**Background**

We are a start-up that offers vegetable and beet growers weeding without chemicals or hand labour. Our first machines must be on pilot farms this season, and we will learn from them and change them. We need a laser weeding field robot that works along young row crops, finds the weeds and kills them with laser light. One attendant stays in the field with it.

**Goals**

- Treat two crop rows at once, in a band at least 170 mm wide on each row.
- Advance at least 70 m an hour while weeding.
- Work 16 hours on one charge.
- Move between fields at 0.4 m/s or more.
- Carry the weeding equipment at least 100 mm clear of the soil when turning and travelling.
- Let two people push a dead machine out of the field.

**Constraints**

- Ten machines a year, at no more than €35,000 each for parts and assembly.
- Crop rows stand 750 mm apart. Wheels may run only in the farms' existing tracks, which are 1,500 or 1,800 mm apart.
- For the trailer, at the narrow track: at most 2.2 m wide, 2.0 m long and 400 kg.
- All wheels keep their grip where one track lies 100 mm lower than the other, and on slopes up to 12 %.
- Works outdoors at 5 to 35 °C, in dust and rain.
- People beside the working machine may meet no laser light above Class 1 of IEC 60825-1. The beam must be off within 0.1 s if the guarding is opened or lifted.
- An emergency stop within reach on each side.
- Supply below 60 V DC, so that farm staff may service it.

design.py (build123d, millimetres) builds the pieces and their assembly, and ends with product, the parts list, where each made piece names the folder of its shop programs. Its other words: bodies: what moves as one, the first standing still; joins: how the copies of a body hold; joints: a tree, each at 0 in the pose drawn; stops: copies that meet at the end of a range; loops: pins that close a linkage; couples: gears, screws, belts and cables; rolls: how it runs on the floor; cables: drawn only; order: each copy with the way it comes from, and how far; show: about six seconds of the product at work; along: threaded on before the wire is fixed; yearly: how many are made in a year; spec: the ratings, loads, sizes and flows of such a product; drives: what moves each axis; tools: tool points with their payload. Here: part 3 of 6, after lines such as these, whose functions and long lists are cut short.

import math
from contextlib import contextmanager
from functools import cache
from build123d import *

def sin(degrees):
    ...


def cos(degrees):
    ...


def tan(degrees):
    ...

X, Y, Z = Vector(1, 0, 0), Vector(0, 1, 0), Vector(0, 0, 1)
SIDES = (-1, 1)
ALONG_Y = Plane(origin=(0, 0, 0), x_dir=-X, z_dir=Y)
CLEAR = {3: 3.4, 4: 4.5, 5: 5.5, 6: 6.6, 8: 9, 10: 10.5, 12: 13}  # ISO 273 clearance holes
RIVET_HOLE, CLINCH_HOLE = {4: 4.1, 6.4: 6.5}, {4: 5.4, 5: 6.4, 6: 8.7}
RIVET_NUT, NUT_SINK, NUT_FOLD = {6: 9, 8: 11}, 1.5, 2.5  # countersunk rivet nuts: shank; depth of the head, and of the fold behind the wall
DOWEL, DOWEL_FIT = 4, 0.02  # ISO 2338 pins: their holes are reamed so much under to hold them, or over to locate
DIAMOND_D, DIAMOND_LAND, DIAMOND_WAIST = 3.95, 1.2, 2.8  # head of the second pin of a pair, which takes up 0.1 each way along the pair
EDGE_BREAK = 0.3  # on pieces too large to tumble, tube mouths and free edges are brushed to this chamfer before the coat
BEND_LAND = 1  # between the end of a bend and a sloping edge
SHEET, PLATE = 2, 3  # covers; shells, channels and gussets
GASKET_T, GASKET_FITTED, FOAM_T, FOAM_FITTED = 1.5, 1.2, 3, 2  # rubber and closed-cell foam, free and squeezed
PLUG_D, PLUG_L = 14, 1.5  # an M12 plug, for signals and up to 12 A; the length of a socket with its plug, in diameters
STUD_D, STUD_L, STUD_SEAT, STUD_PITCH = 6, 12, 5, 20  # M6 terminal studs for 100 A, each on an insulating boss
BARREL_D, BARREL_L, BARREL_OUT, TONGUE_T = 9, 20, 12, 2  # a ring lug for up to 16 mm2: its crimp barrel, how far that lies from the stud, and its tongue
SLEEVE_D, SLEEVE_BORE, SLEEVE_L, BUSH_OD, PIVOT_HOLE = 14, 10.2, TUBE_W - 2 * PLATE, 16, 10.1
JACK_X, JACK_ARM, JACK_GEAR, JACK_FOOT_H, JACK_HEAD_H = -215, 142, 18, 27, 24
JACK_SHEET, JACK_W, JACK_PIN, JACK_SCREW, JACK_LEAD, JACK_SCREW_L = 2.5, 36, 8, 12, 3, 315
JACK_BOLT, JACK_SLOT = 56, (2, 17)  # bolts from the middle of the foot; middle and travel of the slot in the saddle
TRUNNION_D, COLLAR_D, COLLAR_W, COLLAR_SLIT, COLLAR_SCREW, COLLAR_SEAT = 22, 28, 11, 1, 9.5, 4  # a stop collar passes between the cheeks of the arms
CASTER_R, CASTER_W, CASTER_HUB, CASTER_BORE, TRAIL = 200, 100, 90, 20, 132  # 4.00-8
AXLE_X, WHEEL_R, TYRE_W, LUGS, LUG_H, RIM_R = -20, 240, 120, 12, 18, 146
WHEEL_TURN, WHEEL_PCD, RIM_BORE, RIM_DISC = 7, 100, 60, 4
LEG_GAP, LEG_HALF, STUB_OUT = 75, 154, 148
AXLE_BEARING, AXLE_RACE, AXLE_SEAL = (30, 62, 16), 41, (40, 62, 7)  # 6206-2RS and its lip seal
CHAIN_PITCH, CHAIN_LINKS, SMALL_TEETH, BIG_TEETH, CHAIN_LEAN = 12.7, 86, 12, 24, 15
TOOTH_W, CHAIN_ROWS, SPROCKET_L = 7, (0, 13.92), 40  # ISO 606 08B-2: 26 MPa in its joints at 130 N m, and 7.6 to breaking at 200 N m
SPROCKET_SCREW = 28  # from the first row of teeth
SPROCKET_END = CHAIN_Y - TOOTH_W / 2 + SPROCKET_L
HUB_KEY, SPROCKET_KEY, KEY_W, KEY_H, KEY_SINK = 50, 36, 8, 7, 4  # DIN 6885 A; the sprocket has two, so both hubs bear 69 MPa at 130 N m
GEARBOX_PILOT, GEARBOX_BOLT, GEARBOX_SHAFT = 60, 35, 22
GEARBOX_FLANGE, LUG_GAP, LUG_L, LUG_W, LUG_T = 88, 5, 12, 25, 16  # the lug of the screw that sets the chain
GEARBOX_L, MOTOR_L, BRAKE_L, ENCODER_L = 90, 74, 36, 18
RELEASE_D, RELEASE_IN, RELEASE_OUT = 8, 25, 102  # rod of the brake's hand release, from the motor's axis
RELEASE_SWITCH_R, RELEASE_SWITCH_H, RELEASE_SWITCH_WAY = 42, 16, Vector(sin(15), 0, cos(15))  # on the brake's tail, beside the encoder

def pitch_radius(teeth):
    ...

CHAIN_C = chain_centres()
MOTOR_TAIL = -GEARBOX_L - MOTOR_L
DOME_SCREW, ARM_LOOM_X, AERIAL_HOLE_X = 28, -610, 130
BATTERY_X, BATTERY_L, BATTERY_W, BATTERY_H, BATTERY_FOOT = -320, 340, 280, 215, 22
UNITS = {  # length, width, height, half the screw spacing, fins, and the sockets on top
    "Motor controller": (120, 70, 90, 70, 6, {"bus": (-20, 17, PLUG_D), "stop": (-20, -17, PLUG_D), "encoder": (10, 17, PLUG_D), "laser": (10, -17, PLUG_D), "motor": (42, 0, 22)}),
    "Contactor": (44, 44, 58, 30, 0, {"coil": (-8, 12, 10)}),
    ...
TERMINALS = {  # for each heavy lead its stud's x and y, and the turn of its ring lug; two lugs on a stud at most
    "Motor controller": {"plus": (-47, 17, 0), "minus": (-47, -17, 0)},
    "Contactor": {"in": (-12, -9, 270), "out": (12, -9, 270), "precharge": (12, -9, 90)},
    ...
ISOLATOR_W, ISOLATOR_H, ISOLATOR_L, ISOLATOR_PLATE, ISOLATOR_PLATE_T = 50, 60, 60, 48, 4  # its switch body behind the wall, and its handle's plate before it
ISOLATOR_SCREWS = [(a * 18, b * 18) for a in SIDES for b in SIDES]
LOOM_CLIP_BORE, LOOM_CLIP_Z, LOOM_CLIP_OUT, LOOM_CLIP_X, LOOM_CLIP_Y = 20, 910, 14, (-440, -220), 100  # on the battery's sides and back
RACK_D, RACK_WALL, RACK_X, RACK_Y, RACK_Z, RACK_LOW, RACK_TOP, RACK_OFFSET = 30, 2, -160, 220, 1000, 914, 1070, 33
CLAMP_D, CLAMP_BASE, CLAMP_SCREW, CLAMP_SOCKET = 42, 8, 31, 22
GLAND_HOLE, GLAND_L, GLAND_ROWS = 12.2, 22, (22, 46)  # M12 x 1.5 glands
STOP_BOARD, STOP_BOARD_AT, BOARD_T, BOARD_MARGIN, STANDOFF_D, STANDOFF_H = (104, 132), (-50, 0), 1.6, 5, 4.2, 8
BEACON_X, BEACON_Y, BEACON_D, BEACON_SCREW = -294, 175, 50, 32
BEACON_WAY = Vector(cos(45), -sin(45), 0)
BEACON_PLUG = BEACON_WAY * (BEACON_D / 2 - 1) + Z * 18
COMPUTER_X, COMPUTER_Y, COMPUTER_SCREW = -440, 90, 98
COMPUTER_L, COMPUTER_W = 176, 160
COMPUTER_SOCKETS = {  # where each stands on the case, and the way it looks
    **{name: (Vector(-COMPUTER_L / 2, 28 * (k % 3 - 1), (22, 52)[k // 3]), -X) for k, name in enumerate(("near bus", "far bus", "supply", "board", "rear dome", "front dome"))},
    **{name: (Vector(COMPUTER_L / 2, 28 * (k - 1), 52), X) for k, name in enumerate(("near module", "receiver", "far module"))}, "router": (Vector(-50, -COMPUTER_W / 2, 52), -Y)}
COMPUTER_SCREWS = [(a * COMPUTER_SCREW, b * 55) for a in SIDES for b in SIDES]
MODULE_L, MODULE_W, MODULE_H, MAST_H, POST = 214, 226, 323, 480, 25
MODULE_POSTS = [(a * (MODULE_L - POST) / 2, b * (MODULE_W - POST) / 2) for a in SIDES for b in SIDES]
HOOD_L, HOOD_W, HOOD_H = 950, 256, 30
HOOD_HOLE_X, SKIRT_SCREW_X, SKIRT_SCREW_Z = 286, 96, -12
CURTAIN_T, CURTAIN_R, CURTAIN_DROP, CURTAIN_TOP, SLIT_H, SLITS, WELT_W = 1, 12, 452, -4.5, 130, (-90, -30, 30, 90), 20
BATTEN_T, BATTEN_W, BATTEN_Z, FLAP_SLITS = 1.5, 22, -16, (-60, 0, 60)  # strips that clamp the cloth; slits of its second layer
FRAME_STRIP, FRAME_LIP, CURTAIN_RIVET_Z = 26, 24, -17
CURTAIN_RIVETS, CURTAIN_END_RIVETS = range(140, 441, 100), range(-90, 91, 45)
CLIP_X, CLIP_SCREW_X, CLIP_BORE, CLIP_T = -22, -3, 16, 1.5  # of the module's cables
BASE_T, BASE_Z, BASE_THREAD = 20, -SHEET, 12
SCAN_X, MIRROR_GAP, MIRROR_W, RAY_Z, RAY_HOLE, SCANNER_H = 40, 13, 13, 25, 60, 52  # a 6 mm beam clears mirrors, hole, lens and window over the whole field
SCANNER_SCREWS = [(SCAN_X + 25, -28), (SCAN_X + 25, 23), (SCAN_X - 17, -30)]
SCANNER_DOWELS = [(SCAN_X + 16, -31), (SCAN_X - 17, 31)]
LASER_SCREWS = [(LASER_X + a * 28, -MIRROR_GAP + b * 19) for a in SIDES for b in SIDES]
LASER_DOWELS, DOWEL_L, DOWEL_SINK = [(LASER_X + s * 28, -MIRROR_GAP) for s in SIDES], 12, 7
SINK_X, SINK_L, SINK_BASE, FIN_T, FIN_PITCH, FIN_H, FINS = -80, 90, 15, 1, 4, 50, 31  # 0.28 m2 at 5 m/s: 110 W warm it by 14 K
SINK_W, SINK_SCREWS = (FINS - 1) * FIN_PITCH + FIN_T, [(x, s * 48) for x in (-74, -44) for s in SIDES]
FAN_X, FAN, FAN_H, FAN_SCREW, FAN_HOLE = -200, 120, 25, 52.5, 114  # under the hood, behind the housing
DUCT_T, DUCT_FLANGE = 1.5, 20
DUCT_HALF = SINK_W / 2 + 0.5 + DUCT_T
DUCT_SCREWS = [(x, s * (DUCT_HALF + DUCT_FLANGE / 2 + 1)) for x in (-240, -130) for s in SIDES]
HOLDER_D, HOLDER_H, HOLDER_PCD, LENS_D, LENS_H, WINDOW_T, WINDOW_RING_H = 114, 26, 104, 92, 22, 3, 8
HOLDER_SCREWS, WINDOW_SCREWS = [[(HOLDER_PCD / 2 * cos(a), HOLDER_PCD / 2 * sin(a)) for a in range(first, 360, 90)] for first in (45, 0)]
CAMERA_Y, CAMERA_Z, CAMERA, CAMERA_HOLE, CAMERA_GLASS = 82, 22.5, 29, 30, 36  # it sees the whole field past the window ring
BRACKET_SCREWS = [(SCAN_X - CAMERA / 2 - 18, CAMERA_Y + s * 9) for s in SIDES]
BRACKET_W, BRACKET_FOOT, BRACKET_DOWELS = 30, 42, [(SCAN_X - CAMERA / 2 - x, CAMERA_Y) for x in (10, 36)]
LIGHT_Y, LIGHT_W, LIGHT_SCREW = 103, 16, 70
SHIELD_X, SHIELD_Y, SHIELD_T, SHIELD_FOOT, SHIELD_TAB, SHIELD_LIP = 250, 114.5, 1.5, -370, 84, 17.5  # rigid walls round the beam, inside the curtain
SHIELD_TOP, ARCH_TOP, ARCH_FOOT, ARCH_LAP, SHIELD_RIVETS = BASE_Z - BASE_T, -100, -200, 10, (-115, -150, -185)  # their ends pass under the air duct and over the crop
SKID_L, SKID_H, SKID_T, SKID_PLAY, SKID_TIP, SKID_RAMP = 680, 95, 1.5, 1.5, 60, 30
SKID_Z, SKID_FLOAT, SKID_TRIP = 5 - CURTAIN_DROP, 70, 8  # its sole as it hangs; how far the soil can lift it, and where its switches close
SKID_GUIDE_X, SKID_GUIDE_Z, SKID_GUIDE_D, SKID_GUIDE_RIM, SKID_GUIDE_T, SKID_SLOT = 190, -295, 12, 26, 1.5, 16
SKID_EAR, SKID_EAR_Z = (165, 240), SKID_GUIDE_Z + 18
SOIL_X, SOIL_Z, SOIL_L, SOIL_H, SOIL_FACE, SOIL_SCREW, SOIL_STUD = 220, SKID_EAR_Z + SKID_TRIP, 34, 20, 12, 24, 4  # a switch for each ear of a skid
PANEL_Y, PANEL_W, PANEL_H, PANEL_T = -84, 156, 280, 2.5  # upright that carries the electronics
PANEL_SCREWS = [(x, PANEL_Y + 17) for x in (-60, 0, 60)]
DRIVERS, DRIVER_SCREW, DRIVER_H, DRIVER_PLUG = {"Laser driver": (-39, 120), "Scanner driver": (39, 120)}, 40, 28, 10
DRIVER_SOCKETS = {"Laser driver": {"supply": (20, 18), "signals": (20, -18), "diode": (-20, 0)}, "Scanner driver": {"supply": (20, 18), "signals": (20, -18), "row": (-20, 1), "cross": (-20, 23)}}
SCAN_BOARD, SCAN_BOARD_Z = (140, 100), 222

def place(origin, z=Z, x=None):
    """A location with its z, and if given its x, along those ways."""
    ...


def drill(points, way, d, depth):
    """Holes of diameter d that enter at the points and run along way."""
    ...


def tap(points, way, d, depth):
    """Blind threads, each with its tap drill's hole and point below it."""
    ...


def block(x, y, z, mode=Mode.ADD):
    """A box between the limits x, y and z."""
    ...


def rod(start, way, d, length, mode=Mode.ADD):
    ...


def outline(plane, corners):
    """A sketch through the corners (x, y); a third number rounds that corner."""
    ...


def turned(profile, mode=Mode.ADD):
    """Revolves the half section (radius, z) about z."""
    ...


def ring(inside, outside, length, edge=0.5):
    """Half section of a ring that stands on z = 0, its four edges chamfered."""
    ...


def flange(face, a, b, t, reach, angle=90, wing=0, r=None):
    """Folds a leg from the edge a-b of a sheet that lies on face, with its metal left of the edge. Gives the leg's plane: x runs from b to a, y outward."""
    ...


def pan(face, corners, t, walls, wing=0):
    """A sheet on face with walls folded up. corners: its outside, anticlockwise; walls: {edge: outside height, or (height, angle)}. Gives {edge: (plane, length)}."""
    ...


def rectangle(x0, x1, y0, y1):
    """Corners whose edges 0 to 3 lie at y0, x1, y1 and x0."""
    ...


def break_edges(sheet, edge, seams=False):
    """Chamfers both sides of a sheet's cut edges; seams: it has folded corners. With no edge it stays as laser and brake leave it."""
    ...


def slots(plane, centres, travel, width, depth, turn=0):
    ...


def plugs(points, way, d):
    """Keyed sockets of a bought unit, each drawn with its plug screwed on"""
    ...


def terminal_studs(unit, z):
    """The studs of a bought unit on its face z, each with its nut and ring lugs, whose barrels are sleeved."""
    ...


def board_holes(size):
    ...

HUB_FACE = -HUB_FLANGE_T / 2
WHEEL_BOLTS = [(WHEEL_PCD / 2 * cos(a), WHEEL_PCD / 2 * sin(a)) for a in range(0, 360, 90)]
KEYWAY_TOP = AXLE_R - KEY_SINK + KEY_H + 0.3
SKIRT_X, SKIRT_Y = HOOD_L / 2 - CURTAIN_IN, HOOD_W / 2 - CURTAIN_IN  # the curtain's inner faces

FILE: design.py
@cache
def make_curtain():  # hangs straight, without the folds of the cloth
    with BuildPart() as curtain:
        with BuildSketch(Plane.XY.offset(-CURTAIN_DROP)):
            RectangleRounded(2 * (SKIRT_X + CURTAIN_T), 2 * (SKIRT_Y + CURTAIN_T), CURTAIN_R + CURTAIN_T)
            RectangleRounded(2 * SKIRT_X, 2 * SKIRT_Y, CURTAIN_R, mode=Mode.SUBTRACT)
        extrude(amount=CURTAIN_DROP + CURTAIN_TOP)
        block((-HOOD_L, 0), (SLITS[2] - 0.5, SLITS[2] + 0.5), (-CURTAIN_DROP, 0), Mode.SUBTRACT)  # its two ends meet at the back, where both are sewn to the flap
        for y in SLITS:  # the crop passes between these flaps
            block((-HOOD_L, HOOD_L), (y - 1, y + 1), (-CURTAIN_DROP, SLIT_H - CURTAIN_DROP), Mode.SUBTRACT)
        drill([(s * x, -HOOD_W / 2, CURTAIN_RIVET_Z) for x in CURTAIN_RIVETS for s in SIDES], Y, RIVET_HOLE[4], HOOD_W)
        drill([(-HOOD_L / 2, y, CURTAIN_RIVET_Z) for y in CURTAIN_END_RIVETS], X, RIVET_HOLE[4], HOOD_L)
        drill([(s * SKIRT_SCREW_X, -HOOD_W / 2, SKIRT_SCREW_Z) for s in SIDES], Y, CLEAR[6], HOOD_W)
    return curtain.part


@cache
def make_curtain_flap():
    """A second layer inside an end of the curtain. It laps the seam and every slit by 18 or more, so that no line of sight is left."""
    with BuildPart() as flap:
        block((-CURTAIN_T, 0), (CURTAIN_R - SKIRT_Y, SKIRT_Y - CURTAIN_R), (-CURTAIN_DROP, -SHEET - FRAME_LIP - 1))
        for y in FLAP_SLITS:
            block((-CURTAIN_T, 0), (y - 1, y + 1), (-CURTAIN_DROP, SLIT_H - CURTAIN_DROP), Mode.SUBTRACT)
    return flap.part


@cache
def make_curtain_welt():
    """A strip that is sewn down the curtain's side, at a corner."""
    with BuildPart() as welt:
        block((0, CURTAIN_T), (-WELT_W / 2, WELT_W / 2), (-CURTAIN_DROP, BATTEN_Z - BATTEN_W / 2 - 1))
    return welt.part


def batten(half, rivets):
    """Clamps the cloth, which lies on x = 0, to the curtain frames."""
    block((0, BATTEN_T), (CURTAIN_R - half, half - CURTAIN_R), (BATTEN_Z - BATTEN_W / 2, BATTEN_Z + BATTEN_W / 2))
    drill([(0, y, CURTAIN_RIVET_Z) for y in rivets], X, RIVET_HOLE[4], BATTEN_T)


@cache
def make_side_batten():
    with BuildPart() as strip:
        batten(SKIRT_X, [s * x for x in CURTAIN_RIVETS for s in SIDES])
        drill([(0, s * SKIRT_SCREW_X, SKIRT_SCREW_Z) for s in SIDES], X, CLEAR[6], BATTEN_T)
    return strip.part


@cache
def make_end_batten():
    with BuildPart() as strip:
        batten(SKIRT_Y, CURTAIN_END_RIVETS)
    return strip.part


SOIL_STUDS = [(a * SOIL_X, SOIL_Z + b * SOIL_SCREW) for a in SIDES for b in SIDES]


@cache
def make_beam_shield(edge=EDGE_BREAK):
    """The far wall, with half an arch at each end and a tab under the base plate. Two of them are riveted into a shaft that keeps the cloth out of the beam."""
    face, fold = Plane.XZ.offset(-SHIELD_Y), 2 * SHIELD_T
    back, front, top = SHIELD_T - SHIELD_X + fold, SHIELD_X - fold, SHIELD_TOP - fold
    arch = [(SHIELD_Y - fold, SHIELD_FOOT), (SHIELD_Y - fold, ARCH_TOP), (-ARCH_LAP, ARCH_TOP, 3), (-ARCH_LAP, ARCH_FOOT, 3), (SHIELD_Y - 2 * SHIELD_LIP, ARCH_FOOT, 30), (SHIELD_Y - SHIELD_LIP, SHIELD_FOOT, 5)]
    with BuildPart() as shield:
        extrude(outline(face, [(back, SHIELD_FOOT), (front, SHIELD_FOOT), (front, ARCH_TOP), (front - BEND_LAND, ARCH_TOP), (SHIELD_TAB + BEND_LAND, top), (-SHIELD_TAB - BEND_LAND, top), (back + BEND_LAND, ARCH_TOP), (back, ARCH_TOP)]), SHIELD_T, dir=-Y)
        flange(face, (SHIELD_TAB, top), (-SHIELD_TAB, top), SHIELD_T, SHIELD_LIP - fold)
        flange(face, (front, SHIELD_FOOT), (front, ARCH_TOP), SHIELD_T, 0)
        flange(face, (back, ARCH_TOP), (back, SHIELD_FOOT), SHIELD_T, 0)
        for x in (back - fold, front + SHIELD_T):
            extrude(outline(Plane.YZ.offset(x), arch), SHIELD_T, dir=X)
        drill([(-SHIELD_X, 0, z) for z in SHIELD_RIVETS], X, RIVET_HOLE[4], 2 * SHIELD_X)
        drill([(s * LIGHT_SCREW, LIGHT_Y, SHIELD_TOP) for s in SIDES], -Z, CLEAR[4], SHIELD_T)
        drill([(s * SKID_GUIDE_X, SHIELD_Y, SKID_GUIDE_Z) for s in SIDES], -Y, CLINCH_HOLE[4], SHIELD_T)
        drill([(s * SOIL_X, SHIELD_Y, SOIL_Z) for s in SIDES], -Y, SOIL_FACE + 1, SHIELD_T)
        drill([(x, SHIELD_Y, z) for x, z in SOIL_STUDS], -Y, SOIL_STUD, SHIELD_T)
        break_edges(shield, edge, seams=True)
    return shield.part

@cache
def make_skid(edge=EDGE_BREAK):
    """A blade that rides on the soil by its own 8 N, beside the field, and shuts the gap under the shield."""
    inner, outer = SKID_EAR
    half = [(SKID_L / 2 - SKID_TIP / tan(SKID_RAMP), SKID_Z, 60), (SKID_L / 2, SKID_Z + SKID_TIP, 10), (SKID_L / 2, SKID_Z + SKID_H, 10), (outer, SKID_Z + SKID_H, 6), (outer, SKID_EAR_Z, 4), (inner, SKID_EAR_Z, 4), (inner, SKID_Z + SKID_H, 6)]
    with BuildPart() as skid:
        extrude(outline(Plane.XZ, half + [(-x, z, r) for x, z, r in half[::-1]]), SKID_T / 2, both=True)
        with BuildSketch(Plane.XZ):
            with Locations(*[(s * (SKID_GUIDE_X + (SKID_GUIDE_D - SKID_SLOT) / 2 + 0.4), SKID_GUIDE_Z - SKID_FLOAT / 2) for s in SIDES]):
                RectangleRounded(SKID_SLOT, SKID_FLOAT + SKID_GUIDE_D, 3)
        extrude(amount=SKID_T, both=True, mode=Mode.SUBTRACT)
        break_edges(skid, edge)
    return skid.part


SKID_GUIDE_H = SKID_T + SKID_PLAY + SKID_GUIDE_T
SKID_GUIDE_PROFILE = [(CLEAR[4] / 2, 0), (SKID_GUIDE_D / 2 - 0.3, 0), (SKID_GUIDE_D / 2, 0.3), (SKID_GUIDE_D / 2, SKID_GUIDE_H - SKID_GUIDE_T), (SKID_GUIDE_RIM / 2 - 0.3, SKID_GUIDE_H - SKID_GUIDE_T), (SKID_GUIDE_RIM / 2, SKID_GUIDE_H - SKID_GUIDE_T + 0.3),
                      (SKID_GUIDE_RIM / 2, SKID_GUIDE_H), (CLEAR[4] / 2, SKID_GUIDE_H)]


@cache
def make_skid_guide():
    with BuildPart() as guide:
        turned(SKID_GUIDE_PROFILE)
    return guide.part


# Module optics; z = 0 is the base plate's top

BASE_TOP_THREADS = SCANNER_SCREWS + LASER_SCREWS + BRACKET_SCREWS + PANEL_SCREWS
LIGHT_SCREWS = [(a * LIGHT_SCREW, b * LIGHT_Y) for a in SIDES for b in SIDES]
BASE_HOLES = SINK_SCREWS + [(SCAN_X + x, y) for x, y in HOLDER_SCREWS]
DOWEL_PAIRS = [LASER_DOWELS, SCANNER_DOWELS, BRACKET_DOWELS]  # a round pin and a diamond pin each
BASE_DOWELS = [p for pair in DOWEL_PAIRS for p in pair]
BASE_LOOM = (-28, 74, 16)  # leads of fan, lights and soil switches: x, y, diameter
GLASS_T, GLASS_SEAT = 3, 3.5  # the camera's glass lies sunk, clear of the shield's lip


@cache
def make_base_plate():
    with BuildPart() as plate:
        block((-MODULE_L / 2, MODULE_L / 2), (-SKIRT_Y, SKIRT_Y), (-BASE_T, 0))
        drill([(x, y, 0) for x, y in MODULE_POSTS], -Z, CLEAR[6], BASE_T)
        drill([(SCAN_X, 0, 0)], -Z, RAY_HOLE, BASE_T)
        drill([(SCAN_X, CAMERA_Y, 0)], -Z, CAMERA_HOLE, BASE_T)
        drill([(SCAN_X, CAMERA_Y, -BASE_T)], Z, CAMERA_GLASS + 1, GLASS_SEAT)
        drill([(*BASE_LOOM[:2], 0)], -Z, BASE_LOOM[2], BASE_T)
        drill([(x, y, 0) for x, y in BASE_HOLES], -Z, CLEAR[4], BASE_T)
        drill([(x, y, 0) for x, y in BASE_DOWELS], -Z, DOWEL - DOWEL_FIT, DOWEL_SINK)
        drill([(x, y, 0) for x, y in BASE_DOWELS], -Z, DOWEL - 0.2, DOWEL_SINK + 1)
        tap([(x, y, 0) for x, y in BASE_TOP_THREADS], -Z, 4, BASE_THREAD)
        tap([(x, y, -BASE_T) for x, y in LIGHT_SCREWS], Z, 4, BASE_THREAD)
        for s in SIDES:
            tap([(k * SKIRT_SCREW_X, s * SKIRT_Y, SKIRT_SCREW_Z - BASE_Z) for k in SIDES], -Y * s, 6, 13.5)
    return plate.part


def cup(height, room):
    """Half section of a ring that hangs from z = 0, with a ledge so far down for the lens or the window."""
    return [(LENS_D / 2 + 0.6, 0), (HOLDER_D / 2 - 0.5, 0), (HOLDER_D / 2, -0.5), (HOLDER_D / 2, 0.5 - height), (HOLDER_D / 2 - 0.5, -height), (LENS_D / 2 - 4, -height), (LENS_D / 2 - 4, -room), (LENS_D / 2 + 0.1, -room), (LENS_D / 2 + 0.1, -0.5)]


HOLDER_ROOM, WINDOW_ROOM = LENS_H + GASKET_FITTED, WINDOW_T + 2 * GASKET_FITTED
HOLDER_PROFILE, WINDOW_RING_PROFILE = cup(HOLDER_H, HOLDER_ROOM), cup(WINDOW_RING_H, WINDOW_ROOM)


@cache
def make_lens_holder():
    with BuildPart() as holder:
        turned(HOLDER_PROFILE)
        tap([(x, y, 0) for x, y in HOLDER_SCREWS], -Z, 4, BASE_THREAD)
        tap([(x, y, -HOLDER_H) for x, y in WINDOW_SCREWS], Z, 4, BASE_THREAD)
    return holder.part


@cache
def make_window_ring():  # comes off with the window, while the lens stays clamped and keeps the housing shut
    with BuildPart() as holder:
        turned(WINDOW_RING_PROFILE)
        drill([(x, y, 0) for x, y in WINDOW_SCREWS], -Z, CLEAR[4], WINDOW_RING_H)
    return holder.part


@cache
def make_window_gasket():
    with BuildPart() as gasket:
        rod((0, 0, 0), Z, LENS_D, GASKET_T)
        drill([(0, 0, 0)], Z, LENS_D - 8, GASKET_T)
    return gasket.part


@cache
def make_heat_sink():
    """Hangs under the laser, on heat paste."""
    with BuildPart() as sink:
        block((-SINK_L / 2, SINK_L / 2), (-SINK_W / 2, SINK_W / 2), (-SINK_BASE, 0))
        with BuildSketch(Plane.XY.offset(-SINK_BASE)):
            with GridLocations(0, FIN_PITCH, 1, FINS):
                Rectangle(SINK_L, FIN_T)
        extrude(amount=-FIN_H)
        tap([(x - SINK_X, y, 0) for x, y in SINK_SCREWS], -Z, 4, BASE_THREAD - 0.5)
    return sink.part


@cache
def make_air_duct():
    """Hangs under the hood, whose top is z = 0. It leads the fan's air through the fins, and out across the window."""
    floor = BASE_Z - BASE_T - SINK_BASE - FIN_H - 0.5 - DUCT_T
    high, front = -SHEET - floor, SINK_X + SINK_L / 2
    with BuildPart() as duct:
        legs = pan(Plane.XY.offset(floor), rectangle(FAN_X - FAN / 2 - 2 * DUCT_T - 1, front, -DUCT_HALF, DUCT_HALF), DUCT_T, {0: high - 2 * DUCT_T, 2: high - 2 * DUCT_T, 3: high})
        for leg, length in (legs[0], legs[2]):
            flange(leg, (length, high - 4 * DUCT_T), (0, high - 4 * DUCT_T), DUCT_T, DUCT_FLANGE - DUCT_T, -90)
        block((-MODULE_L / 2 - 5, front), (-MODULE_W / 2, MODULE_W / 2), (BASE_Z - BASE_T - 0.5, 0), Mode.SUBTRACT)  # round the base plate, with a gap for the fan's lead
        drill([(x, y, -SHEET) for x, y in DUCT_SCREWS], -Z, CLINCH_HOLE[4], DUCT_T)
    return duct.part


CAMERA_SCREWS = [(s * 10, CAMERA_Z + 21) for s in SIDES]


@cache
def make_camera_bracket():
    """The camera lies on its face x = 0."""
    with BuildPart() as bracket:
        pan(Plane((0, 0, 0), x_dir=-Y, z_dir=-X), rectangle(-BRACKET_W / 2, BRACKET_W / 2, 0, CAMERA_Z + 36), PANEL_T, {0: BRACKET_FOOT})
        drill([(x - SCAN_X + CAMERA / 2, y - CAMERA_Y, 0) for x, y in BRACKET_DOWELS], Z, DOWEL + DOWEL_FIT, PANEL_T)
        drill([(0, y, z) for y, z in CAMERA_SCREWS], -X, CLEAR[3], PANEL_T)
        drill([(x - SCAN_X + CAMERA / 2, y - CAMERA_Y, 0) for x, y in BRACKET_SCREWS], Z, CLEAR[4], PANEL_T)
    return bracket.part


@cache
def make_driver_panel():
    """Its back lies on y = 0."""
    with BuildPart() as panel:
        pan(ALONG_Y, rectangle(-PANEL_W / 2, PANEL_W / 2, 0, PANEL_H), PANEL_T, {0: 26})
        drill([(x, y - PANEL_Y, 0) for x, y in PANEL_SCREWS], Z, CLEAR[4], PANEL_T)
        drill([(x, 0, z + s * DRIVER_SCREW) for x, z in DRIVERS.values() for s in SIDES], Y, CLINCH_HOLE[4], PANEL_T)
        drill([(x, 0, SCAN_BOARD_Z + z) for x, z in board_holes(SCAN_BOARD)], Y, STANDOFF_D, PANEL_T)
    return panel.part


# Bought: fasteners, bushes and bearings

HEADS = {"ISO4762": {3: (5.5, 3), 4: (7, 4), 5: (8.5, 5), 6: (10, 6), 8: (13, 8), 10: (16, 10)}, "ISO7380": {3: (5.7, 1.65), 4: (7.6, 2.2), 5: (9.5, 2.75), 6: (10.5, 3.3), 8: (14, 4.4)},
         "ISO4017": {6: (10, 4), 8: (13, 5.3), 12: (18, 7.5), 16: (24, 10)}, "TAPPING": {3.5: (6.6, 2.9)}}  # across and high
NUTS = {4: (7, 3.2), 6: (10, 7.2), 8: (13, 6.8), 10: (16, 11.4), 12: (15, 3), 20: (30, 24), 24: (36, 12)}  # across flats and high


def hexagon(across, start, length):
    with BuildSketch(Plane.XY.offset(start)) as sketch:
        RegularPolygon(across / 2, 6, major_radius=False)
    return extrude(sketch.sketch, length, mode=Mode.PRIVATE)


@cache
def make_screw(standard, d, length):
    with BuildPart() as screw:
        rod((0, 0, 0), -Z, d, length)
        if standard == "ISO4026":
            add(hexagon(d / 2, 0, -d / 2), mode=Mode.SUBTRACT)
        elif standard == "ISO4017":
            add(hexagon(HEADS[standard][d][0], 0, HEADS[standard][d][1]))
        else:
            across, high = HEADS[standard][d]
            turned([(0, 0), (across / 2, 0), (across / 2, high, 0.1 * d if standard == "ISO4762" else 0.8 * high), (0, high)])
            add(hexagon(0.6 * d, high, -0.55 * high), mode=Mode.SUBTRACT)
    return screw.part


@cache
def make_nut(d):
    with BuildPart() as nut:
        add(hexagon(NUTS[d][0], 0, NUTS[d][1]))
        turned([(NUTS[d][0] / 2, 0), (NUTS[d][0], 0), (NUTS[d][0], 0.4 * NUTS[d][0])], Mode.SUBTRACT)
        drill([(0, 0, 0)], Z, d, NUTS[d][1])
    return nut.part


@cache
def make_ring(inside, outside, length):
    """A washer, a window, or one ring of a ball bearing."""
    with BuildPart() as part:
        rod((0, 0, 0), Z, outside, length)
        if inside:
            drill([(0, 0, 0)], Z, inside, length)
    return part.part


@cache
def make_dowel(d, length):
    with BuildPart() as dowel:
        rod((0, 0, 0), Z, d, length)
        chamfer(dowel.edges().filter_by(GeomType.CIRCLE), 0.1 * d)
    return dowel.part


@cache
def make_diamond_pin():
    """Its shank stands on z = 0. The head bears on two lands at +y and -y, and is relieved along x."""
    land, waist, tip = DIAMOND_LAND / 2, DIAMOND_WAIST / 2, math.sqrt(DIAMOND_D ** 2 - DIAMOND_LAND ** 2) / 2
    relief = [(waist, 0), (2 * land - waist, 2 * tip), (DOWEL, 0), (2 * land - waist, -2 * tip)]
    with BuildPart() as pin:
        turned([(0, 0), (DOWEL / 2 - 0.4, 0), (DOWEL / 2, 0.4), (DOWEL / 2, DOWEL_SINK), (DIAMOND_D / 2, DOWEL_SINK), (DIAMOND_D / 2, DOWEL_L - 1), (DIAMOND_D / 2 - 0.4, DOWEL_L), (0, DOWEL_L)])
        for s in SIDES:
            extrude(outline(Plane.XY.offset(DOWEL_SINK), [(s * x, y) for x, y in relief]), DOWEL_L, dir=Z, mode=Mode.SUBTRACT)
    return pin.part


@cache
def make_rivet(d, grip):
    """A blind rivet as set, with the mandrel's stump in it."""
    head, crown = (2.1 * d, 0.42 * d) if d > 4 else (2 * d, 0.32 * d)
    with BuildPart() as rivet:
        turned([(0, -grip - d), (0.5 * d, -grip - d), (0.72 * d, -grip - 0.4 * d), (0.66 * d, -grip), (d / 2, -grip), (d / 2, 0), (head / 2, 0), (head / 2, 0.35 * crown), (0.3 * head, crown), (0.3 * d, crown), (0.3 * d, 0.3 * crown), (0, 0.3 * crown)])
    return rivet.part


@cache
def make_flanged_bush(bore, outside, length, rim, thick):
    with BuildPart() as bush:
        turned([(bore / 2, thick), (bore / 2, thick - length), (outside / 2, thick - length), (outside / 2, 0), (rim / 2, 0), (rim / 2, thick)])
    return bush.part


@cache
def make_rivet_nut(d, wall):
    """As set; the wall's face lies on z = 0."""
    shank, fold = RIVET_NUT[d] / 2, -wall - NUT_FOLD
    with BuildPart() as nut:
        turned([(d / 2 + 0.5, 0), (d / 2 + 0.5, fold), (d / 2, fold), (d / 2, fold - d), (shank - 0.05, fold - d), (shank - 0.05, fold), (shank + 1.3, fold + 1), (shank + 1.3, -wall), (shank, -wall), (shank, -NUT_SINK), (shank + NUT_SINK, 0)])
    return nut.part


@cache
def make_clinch_nut(d):
    with BuildPart() as nut:
        shank, high = CLINCH_HOLE[d] / 2, 4 if d == 6 else 2
        turned([(d / 2, -0.9), (shank, -0.9), (shank, 0), (shank + 1.15, 0), (shank + 1.15, high), (d / 2, high)])
    return nut.part


@cache
def make_standoff():
    with BuildPart() as standoff:
        turned([(1.5, 0), (STANDOFF_D / 2, 0), (STANDOFF_D / 2, STANDOFF_H), (1.5, STANDOFF_H)])
    return standoff.part


@cache
def make_grommet(hole, bore, panel=SHEET):
    lip = hole / 2 + min(2, hole / 10)
    with BuildPart() as grommet:
        turned([(bore / 2, 2), (bore / 2, -panel - 2), (lip, -panel - 2), (lip, -panel), (hole / 2, -panel), (hole / 2, 0), (hole / 2 + 2, 0), (hole / 2 + 2, 2, 1.5)])
    return grommet.part


@cache
def make_cable_clip():
    """A rubber-lined loop along y, whose foot lies on z = 0."""
    centre = (CLIP_X, -6, CLIP_BORE / 2 + CLIP_T)
    with BuildPart() as clip:
        block((CLIP_X, CLIP_SCREW_X + 7), (-6, 6), (0, CLIP_T))
        rod(centre, Y, CLIP_BORE + 2 * CLIP_T - 0.2, 12)
        drill([centre], Y, CLIP_BORE - 0.2, 12)
        drill([(CLIP_SCREW_X, 0, 0)], Z, CLEAR[6], CLIP_T)
    return clip.part


@cache
def make_loom_clip():
    """A cable tie on a bonded saddle, which lies on z = 0; the loom runs along y."""
    with BuildPart() as clip:
        with BuildSketch():
            RectangleRounded(28, 28, 3)
        extrude(amount=3)
        rod((0, -4, LOOM_CLIP_OUT), Y, LOOM_CLIP_BORE + 3, 8)
        drill([(0, -4, LOOM_CLIP_OUT)], Y, LOOM_CLIP_BORE, 8)
    return clip.part


@cache
def make_cable_gland():
    with BuildPart() as gland:
        turned([(3.25, -8), (6, -8), (6, 5.5), (8.35, 5.5), (8.35, 17), (6, GLAND_L), (3.25, GLAND_L)])
        add(hexagon(15, 0, 3.5))
        drill([(0, 0, 0)], Z, 6.5, 3.5)
    return gland.part


@cache
def make_tube_plug():
    bore = RACK_D / 2 - RACK_WALL
    ribs = [p for z in (-10, -7, -4) for p in ((bore - 1, z - 1), (bore + 0.25, z), (bore - 1, z))]  # they bend in the tube
    with BuildPart() as plug:
        turned([(0, 3), (0, 1.5), (bore - 2.2, 1.5), (bore - 2.2, -11), *ribs, (bore - 1, 0), (RACK_D / 2, 0), (RACK_D / 2, 3, 1.5)])
    return plug.part


@cache
def make_shaft_seal():
    bore, outside, width = AXLE_SEAL
    with BuildPart() as seal:
        turned([(bore / 2, 0), (outside / 2, 0), (outside / 2, width), (outside / 2 - 2, width), (outside / 2 - 2, 2), (bore / 2 + 3, 2), (bore / 2 + 3, width - 1), (bore / 2, width - 1), (bore / 2, width - 2), (bore / 2 + 1, 2), (bore / 2, 0.6)])
    return seal.part


@cache
def make_key(width, height, length):
    """Lies on x = 0, along z."""
    with BuildPart() as key:
        with BuildSketch(Plane.YZ):
            SlotOverall(length, width, rotation=90)
        extrude(amount=height)
    return key.part


@cache
def make_clamping_lever(d, stud, reach):
    hub = 0.28 * reach
    with BuildPart() as lever:
        for x, z, w, h in [(0, 1, 0.62, 0.5), (0.3, 1.15, 0.54, 0.42), (0.65, 1.4, 0.64, 0.42), (1, 1.5, 0.68, 0.36)]:
            with BuildSketch(Plane((x * reach, 0, z * hub), x_dir=Y, z_dir=X)):
                Ellipse(w * hub / 2, h * hub / 2)
        loft()
        turned([(0, -stud), (d / 2, -stud), (d / 2, 0), (d, 0), (d, d), (hub / 2, d), (0.44 * hub, 1.4 * hub, 2), (0, 1.4 * hub)])
    return lever.part


@cache
def make_paddle_lever(d, stud, reach):
    """An eccentric lever, closed: its cam lies on a thrust washer, and its paddle along x."""
    with BuildPart() as lever:
        turned([(0, -stud), (d / 2, -stud), (d / 2, 0), (9, 0), (9, 4, 1), (0, 4)])
        rod((0, -10, 11), Y, 16, 20)
        rod((0, -11.5, 11), Y, 7, 23)
        extrude(outline(Plane.XY.offset(13), [(0, -10), (20, -9), (reach, -14, 10), (reach, 14, 10), (20, 9), (0, 10)]), 5.5)
    return lever.part


# Bought: wheels and drive


@cache
def make_caster_tyre():
    half, bead = CASTER_W / 2, 101
    with BuildPart() as tyre:
        turned([(bead, -31), (bead + 12, -31), (bead + 32, -half, 30), (CASTER_R, -half, 46), (CASTER_R, half, 46), (bead + 32, half, 30), (bead + 12, 31), (bead, 31)])
        turned([(bead + 4, -22), (bead + 36, 8 - half, 24), (CASTER_R - 10, 8 - half, 38), (CASTER_R - 10, half - 8, 38), (bead + 36, half - 8, 24), (bead + 4, 22)], Mode.SUBTRACT)
        for s in SIDES:  # a rib round each side wall
            turned(rectangle(bead + 43, bead + 46, s * (half - 2), s * (half + 1)))
        for k in (-3, -1, 1, 3):  # ribbed tread
            turned(rectangle(CASTER_R - 3.5 - 0.6 * k * k, CASTER_R + 1, 8 * k - 1.5, 8 * k + 1.5), Mode.SUBTRACT)
    return tyre.part


@cache
def make_caster_rim():
    half = [(21.5, 0), (21.5, 30), (23.5, 30), (23.5, 44), (26, 44), (26, 14), (40, 3), (78, 3), (92, 18), (98.5, 20), (98.5, 33.5), (112, 33.5), (112, 31), (101, 31)]
    with BuildPart() as rim:
        turned(half[1:] + [(r, -z) for r, z in half[:0:-1]])
        rod((88, 0, 12), Vector(-1, 0, 1.5), 8, 26)  # valve
    return rim.part


@cache
def make_caster_bearings():
    """Two ball bearings and the tube between their inner rings."""
    half = [(12.5, 30), (23.5, 30), (23.5, 44), (12.5, 44), (12.5, CASTER_HUB / 2), (CASTER_BORE / 2, CASTER_HUB / 2)]
    with BuildPart() as bearings:
        turned(half + [(r, -z) for r, z in half[::-1]])
    return bearings.part


BEAD_R, BEAD_HALF = 127, 46  # 10 inch rim


@cache
def make_drive_tyre():
    """Its axis is z, which points to the machine's near side."""
    half, crown = TYRE_W / 2, WHEEL_R - LUG_H
    with BuildPart() as envelope:
        turned([(180, 7 - half), (192, -half - 1), (WHEEL_R, -half - 1, 3), (WHEEL_R, half + 1, 3), (192, half + 1), (180, half - 7), (205, 0)])
    with BuildPart() as lug:  # runs from the shoulder to the middle, and lags 14 degrees
        for r, wide in ((172, 24), (WHEEL_R + 2, 9)):
            lag = r * tan(14)
            add(outline(Plane.YZ.offset(r), [(wide, half + 2), (-wide, half + 2), (-0.3 * lag - wide, 36), (-lag - wide, -4), (-lag + wide, -8), (-0.3 * lag + wide, 34)]))
        loft()
        add(envelope.part, mode=Mode.INTERSECT)
    with BuildPart() as tyre:
        turned([(BEAD_R, -BEAD_HALF), (RIM_R + 1, -BEAD_HALF), (RIM_R + 20, 2 - half, 25), (crown, 2 - half, 32), (crown, half - 2, 32), (RIM_R + 20, half - 2, 25), (RIM_R + 1, BEAD_HALF), (BEAD_R, BEAD_HALF)])
        for s in SIDES:  # a rib round each side wall guards the rim
            turned(rectangle(RIM_R + 14, RIM_R + 18, s * (half - 8), s * (half - 2)))
        with PolarLocations(0, LUGS, WHEEL_TURN):
            add(lug.part)
        with PolarLocations(0, LUGS, WHEEL_TURN + 180 / LUGS):
            add(mirror(lug.part, Plane.XY, mode=Mode.PRIVATE))
        turned([(BEAD_R + 4, 10 - BEAD_HALF), (RIM_R + 24, 12 - half, 18), (crown - 12, 12 - half, 22), (crown - 12, half - 12, 22), (RIM_R + 24, half - 12, 18), (BEAD_R + 4, BEAD_HALF - 10)], Mode.SUBTRACT)
    return tyre.part


@cache
def make_drive_rim():
    """The disc's seat lies where the hub's face is; -z points outboard."""
    seat, face, lip = HUB_FACE, HUB_FACE - RIM_DISC, BEAD_HALF + 3
    with BuildPart() as rim:
        turned([(RIM_BORE / 2, seat), (RIM_BORE / 2, face), (68, face), (74, face - 6, 4), (86, face - 6, 4), (94, face + 2, 3), (104, face + 2, 3), (106, -22, 3), (116, -24, 3), (117, -34, 3), (BEAD_R - 3, -36, 3), (BEAD_R - 3, -lip, 4), (RIM_R, -lip), (RIM_R, -BEAD_HALF), (BEAD_R, -BEAD_HALF),
                (BEAD_R, BEAD_HALF), (RIM_R, BEAD_HALF), (RIM_R, lip), (BEAD_R - 3, lip), (BEAD_R - 3, 30), (106, 20), (104, seat + 2), (92, seat + 2), (84, seat - 6), (76, seat - 6), (70, seat)])
        drill([(x, y, seat) for x, y in WHEEL_BOLTS], -Z, CLEAR[12], RIM_DISC)
        with BuildSketch(Plane.XY.offset(face)):  # dimples between the bolts
            for a in range(45, 360, 90):
                SlotArc(CenterArc((0, 0), WHEEL_PCD / 2 + 4, a - 14, 28), 16)
        extrude(amount=1.5, mode=Mode.SUBTRACT)
    return rim.part


def sprocket(teeth, bore, hub, key, keyway):
    """The first row of teeth lies about z = 0 and the hub points along +z; a gap points along +x. keyway: its limits in x."""
    r, seat, half = pitch_radius(teeth), 4.45, TOOTH_W / 2
    rows = [p for z in CHAIN_ROWS for p in ((r - 6.5, z - half), (r - 3, z - half), (r + 2.6, z - half + 1.5), (r + 2.6, z + half - 1.5), (r - 3, z + half), (r - 6.5, z + half))]
    with BuildPart() as wheel:
        turned([(bore / 2, -half), *rows[1:-1], (hub / 2, CHAIN_ROWS[-1] + half), (hub / 2, SPROCKET_L - half), (bore / 2, SPROCKET_L - half)])
        with BuildSketch() as gaps:
            with PolarLocations(r, teeth):
                Circle(seat)
                Polygon((-2.2, -3.85), (3, -6), (3, 6), (-2.2, 3.85), align=None)
        extrude(gaps.sketch, SPROCKET_L, both=True, mode=Mode.SUBTRACT)
        block(keyway, (-key / 2, key / 2), (-SPROCKET_L, SPROCKET_L), Mode.SUBTRACT)
        if bore == GEARBOX_SHAFT:
            drill([(0, 0, SPROCKET_SCREW)], Y, 6, hub / 2)
    return wheel.part


@cache
def make_motor_sprocket():
    return sprocket(SMALL_TEETH, GEARBOX_SHAFT, 36, 6, (0, GEARBOX_SHAFT / 2 + 2.8))


@cache
def make_axle_sprocket():
    return sprocket(BIG_TEETH, AXLE_BEARING[0], 60, KEY_W, (-KEYWAY_TOP, KEYWAY_TOP))


def chain_pins():
    """The axle lies at the origin and the motor along +x; a pin lies in the middle of the wrap round the axle's sprocket."""
    big, small = pitch_radius(BIG_TEETH), pitch_radius(SMALL_TEETH)
    a = math.degrees(math.asin((big - small) / CHAIN_C))
    wrap, run = BIG_TEETH * (90 + a) / 360, CHAIN_C * cos(a) / CHAIN_PITCH
    half = []
    for s in range(CHAIN_LINKS // 2 + 1):
        if s < wrap:
            half.append((-big * cos(s * 360 / BIG_TEETH), big * sin(s * 360 / BIG_TEETH)))
        elif s < wrap + run:
            half.append((big * sin(a) + (s - wrap) * CHAIN_PITCH * cos(a), big * cos(a) - (s - wrap) * CHAIN_PITCH * sin(a)))
        else:
            turn = (CHAIN_LINKS / 2 - s) * 360 / SMALL_TEETH
            half.append((CHAIN_C + small * cos(turn), small * sin(turn)))
    return half + [(x, -y) for x, y in half[-2:0:-1]]


@cache
def make_chain():  # inner and outer plates are drawn as three bands
    pins = chain_pins()
    links = [Location((Vector(p) + Vector(q)) / 2, (0, 0, math.degrees(math.atan2(q[1] - p[1], q[0] - p[0])))) for p, q in zip(pins, pins[1:] + pins[:1])]
    with BuildPart() as chain:
        with BuildSketch() as plates:
            with Locations(*pins):
                Circle(5.9)
            with Locations(*links):
                Rectangle(CHAIN_PITCH, 9.4)
        for z, thick in ((-7.2, 3.3), (3.9, CHAIN_ROWS[1] - 7.8), (CHAIN_ROWS[1] + 3.9, 3.3)):
            extrude(Plane.XY.offset(z) * plates.sketch, thick, dir=Z)
        with Locations(*[(x, y, z) for x, y in pins for z in CHAIN_ROWS]):
            Cylinder(8.51 / 2, 7.8)
    return chain.part


MOTOR_SOCKETS = {"motor": (-GEARBOX_L - 17, 22), "encoder": (-GEARBOX_L - 44, 14)}  # along the motor, and across


@cache
def make_gearmotor():
    """Planetary gearbox and brushless motor; the flange lies on z = 0 and the shaft points along +z."""
    with BuildPart() as motor:
        with BuildSketch():
            RectangleRounded(GEARBOX_FLANGE, GEARBOX_FLANGE, 8)
        extrude(amount=-16)
        turned([(0, MOTOR_TAIL), (43, MOTOR_TAIL, 2), (43, -GEARBOX_L), (40, -GEARBOX_L), (40, 0), (GEARBOX_PILOT / 2, 0), (GEARBOX_PILOT / 2, PLATE), (0, PLATE)])
        block((-16, 16), (40, 48), (-GEARBOX_L - 56, -GEARBOX_L - 2))
        for z, d in MOTOR_SOCKETS.values():
            plugs([(0, 48, z)], Y, d)
        drill([(a * GEARBOX_BOLT, b * GEARBOX_BOLT, 0) for a in SIDES for b in SIDES], -Z, 8, 16)
        drill([(0, 0, PLATE)], -Z, GEARBOX_SHAFT + 0.1, 43)
    return motor.part


GEARBOX_KEY_Z = SPROCKET_END - LEG_GAP - SPROCKET_L / 2


@cache
def make_gearmotor_shaft():
    with BuildPart() as shaft:
        rod((0, 0, -40), Z, GEARBOX_SHAFT, 40 + SPROCKET_END - LEG_GAP)
        block((0, GEARBOX_SHAFT / 2 + 2.5), (-3, 3), (GEARBOX_KEY_Z - 18, GEARBOX_KEY_Z + 18))  # its key
    return shaft.part


@cache
def make_motor_brake():
    with BuildPart() as brake:
        turned([(0, 0), (43.5, 0), (43.5, -8), (41, -8), (41, -12), (43.5, -12), (43.5, -BRAKE_L, 2), (0, -BRAKE_L)])
        drill([(RELEASE_IN, 0, -BRAKE_L / 2)], X, RELEASE_D + 0.1, 20)
    return brake.part


@cache
def make_brake_release():
    """Runs along z from the motor's axis. A quarter turn of its wing cams the brake off, so that a dead machine can be pushed."""
    with BuildPart() as release:
        rod((0, 0, RELEASE_IN), Z, RELEASE_D, RELEASE_OUT - RELEASE_IN)
        rod((0, 0, RELEASE_OUT), Z, 14, 4)
        extrude(outline(Plane.XZ, [(-15, RELEASE_OUT + 1), (15, RELEASE_OUT + 1), (15, RELEASE_OUT + 13, 5), (-15, RELEASE_OUT + 13, 5)]), 2, both=True)
    return release.part


@cache
def make_release_switch():
    """The release's cam forces both its contacts open before the brake lets go. The motor's axis is z."""
    with BuildPart() as switch:
        block((RELEASE_SWITCH_R - 12, RELEASE_SWITCH_R), (-11, 11), (0, RELEASE_SWITCH_H))
        fillet(switch.edges().filter_by(Axis.Z), 2)
    return switch.part


@cache
def make_motor_encoder():
    with BuildPart() as encoder:
        turned([(0, 0), (29, 0), (29, -ENCODER_L, 3), (0, -ENCODER_L)])
    return encoder.part


# Bought: scissor jack. Its origin is the middle of the foot; arms run along x from their toothed ends.

JACK_WIDTHS = [JACK_W + k * (2 * JACK_SHEET + 0.6) for k in range(3)]  # lower arm; upper arm and foot; saddle


def jack_arm(width):
    with BuildPart() as arm:
        with BuildSketch(Plane.XZ):
            with Locations((0, 0), (JACK_ARM, 0)):
                Circle(JACK_GEAR - 0.3)
            with Locations((JACK_ARM / 2, 0)):
                Rectangle(JACK_ARM, 26)
        extrude(amount=width / 2, both=True)
        block((-JACK_ARM, 2 * JACK_ARM), (JACK_SHEET - width / 2, width / 2 - JACK_SHEET), (-20, 20), Mode.SUBTRACT)
        block((28, JACK_ARM - 28), (-width / 2, width / 2), (-13, JACK_SHEET - 13))
        slots(Plane.XY.offset(-13), [(42, 0), (JACK_ARM - 42, 0)], 6, 8, JACK_SHEET)
        for s in SIDES:
            slots(Plane.XZ.offset(s * width / 2), [(JACK_ARM / 2, 0)], JACK_ARM - 66, 10, 1)  # stiffening bead
        drill([(x, -width / 2, 0) for x in (0, JACK_ARM)], Y, JACK_PIN + 0.2, width)
    return arm.part


@cache
def make_jack_lower_arm():
    return jack_arm(JACK_WIDTHS[0])


@cache
def make_jack_upper_arm():
    return jack_arm(JACK_WIDTHS[1])


def jack_cheeks(corners, width, z):
    """Two cheeks and the rivets on which a pair of arms turns."""
    for s in SIDES:
        extrude(outline(Plane.XZ.offset(s * (width - JACK_SHEET) / 2), corners), JACK_SHEET / 2, both=True)
        rod((s * JACK_GEAR, -width / 2 - 2, z), Y, JACK_PIN, width + 4)


@cache
def make_jack_foot():
    with BuildPart() as foot:
        with BuildSketch():
            RectangleRounded(130, 68, 6)
        extrude(amount=3)
        jack_cheeks([(-64, 0), (64, 0), (64, 5), (36, 22, 20), (28, 38, 8), (-28, 38, 8), (-36, 22, 20), (-64, 5)], JACK_WIDTHS[1], JACK_FOOT_H)
        drill([(s * JACK_BOLT, 0, 0) for s in SIDES], Z, CLEAR[6], 3)
    return foot.part


@cache
def make_jack_saddle():
    """Its origin lies between its two rivets; the link's sleeve runs in its slots."""
    half, pin = JACK_WIDTHS[2] / 2, JACK_HEAD_H + SLEEVE_D / 2
    with BuildPart() as saddle:
        jack_cheeks([(-30, -10, 8), (30, -10, 8), (28, JACK_HEAD_H), (24, pin + 12, 10), (-17, pin + 12, 10), (-22, JACK_HEAD_H), (-30, 6, 8)], 2 * half, 0)
        block((-18, 26), (-half, half), (JACK_HEAD_H - 3, JACK_HEAD_H))
        slots(Plane.XZ, [(JACK_SLOT[0], pin)], JACK_SLOT[1], SLEEVE_D, half)
    return saddle.part


def jack_trunnion(bore):
    half = JACK_WIDTHS[1] / 2 + 0.3
    with BuildPart() as trunnion:
        rod((0, JACK_SHEET + 0.3 - JACK_W / 2, 0), Y, TRUNNION_D, JACK_W - 2 * JACK_SHEET - 0.6)
        for s in SIDES:
            rod((0, 0, 0), Y * s, JACK_PIN, half)
            rod((0, s * half, 0), Y * s, 20, 2.5)
        drill([(-TRUNNION_D / 2, 0, 0)], X, bore, TRUNNION_D)
    return trunnion.part


@cache
def make_jack_thrust():
    return jack_trunnion(JACK_SCREW + 0.2)


@cache
def make_jack_nut():
    return jack_trunnion(JACK_SCREW)


@cache
def make_jack_screw():
    """Runs along z through the thrust trunnion at z = 0; a spanner turns its hexagon."""
    with BuildPart() as screw:
        rod((0, 0, -24), Z, JACK_SCREW, JACK_SCREW_L + 24)
        rod((0, 0, 11.1), Z, 17, 4)
        rod((0, 0, -11.1), -Z, 19, 9)  # thrust race
        add(hexagon(17, -20, -18))
    return screw.part


@cache
def make_jack_collar():
    """One half of a threaded stop collar; two screws draw a pair onto the jack's screw."""
    with BuildPart() as half:
        turned(ring(JACK_SCREW, COLLAR_D, COLLAR_W))
        split(bisect_by=ALONG_Y.offset(COLLAR_SLIT / 2))
        drill([(COLLAR_SCREW, COLLAR_SEAT, COLLAR_W / 2)], Y, 6.5, COLLAR_D)
        for x, d in ((COLLAR_SCREW, CLEAR[3]), (-COLLAR_SCREW, 3)):
            drill([(x, 0, COLLAR_W / 2)], Y, d, COLLAR_D)
    return half.part


# Bought: controls, power parts and sensors


@cache
def make_stop_body():
    """Its collar seats on z = 0."""
    with BuildPart() as body:
        turned([(9.2, 7), (9.2, 0), (0, 0), (0, -19), (9, -19), (9, -13), (11, -13), (11, 0), (16, 0), (16, 7, 1.2)])
    return body.part


@cache
def make_contact_block():
    """Clips onto the tail of a 22 mm button or switch."""
    with BuildPart() as contacts:
        block((-14, 14), (-14, 14), (-21, -13))
        block((-10, 10), (-19, 19), (-47, -19))
        drill([(0, 0, -13)], -Z, 18, 6)
    return contacts.part


@cache
def make_stop_head():
    with BuildPart() as head:
        turned([(0, 5), (9, 5), (9, 12), (17, 12, 1.5), (17, 30, 6), (0, 30)])
        with BuildSketch(Plane.XY.offset(30)):
            for a in (0, 120, 240):
                SlotArc(CenterArc((0, 0), 8, a, 70), 1.6)
        extrude(amount=-0.7, mode=Mode.SUBTRACT)
    return head.part


@cache
def make_panel_switch(knob):
    """A rotary switch for a 22 mm hole; its bezel seats on z = 0."""
    with BuildPart() as switch:
        turned([(0, -19), (9, -19), (9, -13), (11, -13), (11, 0), (15, 0), (15, 10, 2), (0, 10)])
        block((-4, 4), (-knob / 2, knob / 2), (10, 30))
    return switch.part


@cache
def make_reset_button():
    """A flush button under a boot, for a 22 mm hole; its bezel seats on z = 0."""
    with BuildPart() as button:
        turned([(0, -19), (9, -19), (9, -13), (11, -13), (11, 0), (15, 0), (15, 10, 2), (11, 10), (11, 12, 1.5), (0, 12)])
    return button.part


@cache
def make_charging_socket():
    """With its cap screwed on."""
    with BuildPart() as socket:
        turned([(0, -19), (9, -19), (9, -13), (11, -13), (11, 0), (15, 0), (15, 4), (13.5, 4), (13.5, 18, 2), (0, 18)])
    return socket.part

@cache
def make_charging_contacts():
    """The socket's sealed back shell, over two screw terminals for 6 mm2."""
    with BuildPart() as shell:
        turned([(0, -20), (9, -20), (9, -14), (14, -14), (14, -47, 3), (0, -47)])
    return shell.part


@cache
def make_stud_cap():
    """Is pushed over a terminal's nut; z = 0 is the top of the stud's boss."""
    with BuildPart() as cap:
        turned([(0, TONGUE_T), (7.3, TONGUE_T), (7.3, STUD_L + 2.5, 2), (0, STUD_L + 2.5)])
        add(hexagon(NUTS[STUD_D][0], 0, STUD_L + 0.5), mode=Mode.SUBTRACT)
    return cap.part


@cache
def make_isolator():
    """The handle, with a hole for a padlock; its plate seats on z = 0, and its shaft reaches into the switch body."""
    with BuildPart() as handle:
        with BuildSketch():
            RectangleRounded(ISOLATOR_PLATE, ISOLATOR_PLATE, 4)
        extrude(amount=ISOLATOR_PLATE_T)
        turned([(0, -19), (5, -19), (5, 0), (17, 0), (17, 14, 2), (0, 14)])
        extrude(outline(Plane.YZ, [(-22, 12), (22, 12), (22, 32, 5), (-22, 32, 5)]), 5, both=True)
        drill([(-5, 13, 23)], X, 7, 10)
        drill([(x, y, 0) for x, y in ISOLATOR_SCREWS], Z, CLEAR[4], ISOLATOR_PLATE_T)
    return handle.part


@cache
def make_isolator_contacts():
    """The switch body; it stands on z = 0, behind the wall."""
    with BuildPart() as body:
        with BuildSketch():
            RectangleRounded(ISOLATOR_W, ISOLATOR_H, 4)
        extrude(amount=ISOLATOR_L)
        drill([(0, 0, 0)], Z, 10.2, 16)
        drill([(x, y, 0) for x, y in ISOLATOR_SCREWS], Z, 4, 10)
        terminal_studs("Isolator contacts", ISOLATOR_L)
    return body.part


@cache
def make_cased_unit(length, width, height, screw, d, fins=0, sockets=()):
    """A closed unit that stands on z = 0, with an ear at each end for a screw of diameter d. sockets: (x, y, diameter) on its top."""
    with BuildPart() as unit:
        with BuildSketch():
            RectangleRounded(length, width, 3)
        extrude(amount=height)
        chamfer(unit.edges().group_by(Axis.Z)[-1], 1)
        with BuildSketch():
            RectangleRounded(2 * screw + 3 * d, min(width, 6 * d), d)
        extrude(amount=3)
        drill([(s * screw, 0, 0) for s in SIDES], Z, CLEAR[d], 3)
        for k in range(fins):
            y = (k + 1) * width / (fins + 1) - width / 2
            block((-length, length), (y - 2, y + 2), (height - 8, height), Mode.SUBTRACT)
        for x, y, across in sockets:
            rod((x, y, height), -Z, across + 3, 8)
            plugs([(x, y, height)], Z, across)
    return unit.part


@cache
def make_driver(name, fins):
    return make_cased_unit(66, 70, DRIVER_H, DRIVER_SCREW, 4, fins, tuple((x, y, DRIVER_PLUG) for x, y in DRIVER_SOCKETS[name].values()))


@cache
def make_unit(name, d=5):
    length, width, height, screw, fins, sockets = UNITS[name]
    case = make_cased_unit(length, width, height, screw, d, fins, tuple(sockets.values()))
    with BuildPart() as unit:
        add(case)
        if name in TERMINALS:
            terminal_studs(name, height)
    return unit.part


@cache
def make_beacon():
    with BuildPart() as base:
        rod((0, 0, 0), Z, BEACON_D, 32)
        with BuildSketch():
            RectangleRounded(2 * BEACON_SCREW + 15, 24, 5)
        extrude(amount=3)
        drill([(s * BEACON_SCREW, 0, 0) for s in SIDES], Z, CLEAR[5], 3)
        plugs([BEACON_PLUG], BEACON_WAY, PLUG_D)
    return base.part


@cache
def make_beacon_lens():
    with BuildPart() as lens:
        turned([(BEACON_D / 2 - 2, 32), (BEACON_D / 2, 32), (BEACON_D / 2 - 1, 88, 12), (0, 88), (0, 86), (BEACON_D / 2 - 3, 86, 10)])
    return lens.part


@cache
def make_computer():
    with BuildPart() as computer:
        block((-COMPUTER_L / 2, COMPUTER_L / 2), (-COMPUTER_W / 2, COMPUTER_W / 2), (0, 74))
        block((-COMPUTER_SCREW - 8, COMPUTER_SCREW + 8), (-66, 66), (0, 3))
        drill([(x, y, 0) for x, y in COMPUTER_SCREWS], Z, CLEAR[5], 3)
        for y in range(-66, 67, 12):
            block((-COMPUTER_L / 2, COMPUTER_L / 2), (y - 3, y + 3), (60, 74), Mode.SUBTRACT)
        for p, way in COMPUTER_SOCKETS.values():
            plugs([p], way, PLUG_D)
    return computer.part


@cache
def make_battery():
    with BuildPart() as battery:
        with BuildSketch():
            RectangleRounded(BATTERY_L, BATTERY_W, 8)
        extrude(amount=BATTERY_H)
        chamfer(battery.edges().group_by(Axis.Z)[-1], 4)
        for s in SIDES:
            rod((-BATTERY_L / 2, s * 35, 135), -X, 18, 16)  # terminals
    return battery.part


@cache
def make_paddle_aerial(width, height):
    """Its SMA knuckle stands out from x = 0, and the blade stands up."""
    with BuildPart() as aerial:
        rod((0, 0, 0), X, 9, 28)
        rod((23, 0, -7), Z, 12, 52)
        with BuildSketch(Plane.XZ):
            with Locations((23, 20 + height / 2)):
                RectangleRounded(width, height - 40, width / 2 - 1)
        extrude(amount=4, both=True)
    return aerial.part


@cache
def make_gnss_aerial():
    with BuildPart() as aerial:
        with BuildSketch():
            RectangleRounded(60, 60, 12)
        extrude(amount=21)
        fillet(aerial.edges().group_by(Axis.Z)[-1], 4)
        with BuildSketch():
            SlotOverall(78, 16)
        extrude(amount=6)
    return aerial.part


@cache
def make_dome_body():
    """Hangs from z = 0."""
    with BuildPart() as body:
        turned([(0, 0), (35, 0), (35, -30, 3), (22, -32), (22, -42), (0, -42)])
        with PolarLocations(35, 30):
            Box(5, 3, 52, mode=Mode.SUBTRACT)
        drill([(s * DOME_SCREW, 0, 0) for s in SIDES], -Z, CLEAR[4], 32)
        drill([(s * DOME_SCREW, 0, -26) for s in SIDES], -Z, 8, 8)
    return body.part


@cache
def make_dome_glass():
    with BuildPart() as glass:
        turned([(0, -42), (20, -42), (20, -63, 19.5), (0, -63)])
    return glass.part


def clamp_sleeve(start, way, length, lug):
    """A sleeve of a tube clamp, with its lug and pinch screw."""
    rod(start, way, CLAMP_D, length)
    middle = Vector(start) + way * length / 2
    rod(middle + lug * (CLAMP_D / 2) - lug.cross(way) * 13, lug.cross(way), 16, 26)
    for s in SIDES:  # the screw's head and its nut
        with Locations(place(middle + lug * (CLAMP_D / 2 + 2) + lug.cross(way) * s * 13, lug.cross(way) * s)):
            add(hexagon(9, 0, 3))
            add(hexagon(4, 1, 2), mode=Mode.SUBTRACT)


@cache
def make_foot_clamp():
    with BuildPart() as clamp:
        with BuildSketch():
            RectangleRounded(2 * CLAMP_SCREW + 16, 46, 8)
        extrude(amount=CLAMP_BASE)
        rod((0, 0, 0), Z, CLAMP_D, 45)
        drill([(0, 0, CLAMP_BASE)], Z, RACK_D, 45)
        drill([(s * CLAMP_SCREW, 0, 0) for s in SIDES], Z, CLEAR[6], CLAMP_BASE)
    return clamp.part


def cross_clamp(socket):
    """Grips a post along z and a cross tube along y; with a socket, also a rod along -x."""
    with BuildPart() as clamp:
        clamp_sleeve((0, 0, -22), Z, 44, Y if socket else -X)
        clamp_sleeve((RACK_OFFSET, -22, 0), Y, 44, Z)
        clamp_sleeve((RACK_OFFSET, -22, 0), Y, 44, -Z)
        if socket:
            clamp_sleeve((-85, 0, 0), X, 40, -Z)
            rod((-45, 0, 0), X, CLAMP_D - 2, 45)
            drill([(-CLAMP_SOCKET, 0, 0)], -X, RACK_D, 70)
        drill([(0, 0, -30)], Z, RACK_D, 60)
        drill([(RACK_OFFSET, -30, 0)], Y, RACK_D, 60)
    return clamp.part


@cache
def make_cross_clamp():
    return cross_clamp(False)


@cache
def make_corner_clamp():
    return cross_clamp(True)


def gamepad_grip(s):
    """One handle, from the shoulder down to its tip."""
    with BuildPart() as grip:
        for x, y, z, w, h in [(46, 8, 20, 24, 18), (54, -16, 19.5, 24, 19), (63, -42, 16, 20, 18), (68, -60, 13, 14, 14), (69, -67, 12, 5, 6)]:
            with BuildSketch(Plane((s * x, y, z), x_dir=X, z_dir=-Y)):
                Ellipse(w, h)
        loft()
    return grip.part


@cache
def make_gamepad_shell():
    with BuildPart() as shell:
        with BuildSketch():
            with Locations((0, 8)):
                SlotCenterToCenter(88, 58)
        extrude(amount=40)
        fillet(shell.edges().group_by(Axis.Z)[-1], 6)
        fillet(shell.edges().group_by(Axis.Z)[0], 9)
        for s in SIDES:
            rod((s * 23, -20, 12), Z, 36, 28)
            add(gamepad_grip(s))
        split(bisect_by=Plane.XY)
    return shell.part


@cache
def make_gamepad_stick():
    with BuildPart() as stick:
        turned([(0, 0), (11, 0), (5, 6), (5, 9), (11.5, 9, 1), (11.5, 14, 3), (0, 14)])
    return stick.part


@cache
def make_gamepad_cross():
    with BuildPart() as cross:
        rod((0, 0, 0), Z, 29, 3)
        block((-13, 13), (-4.5, 4.5), (0, 6))
        block((-4.5, 4.5), (-13, 13), (0, 6))
    return cross.part
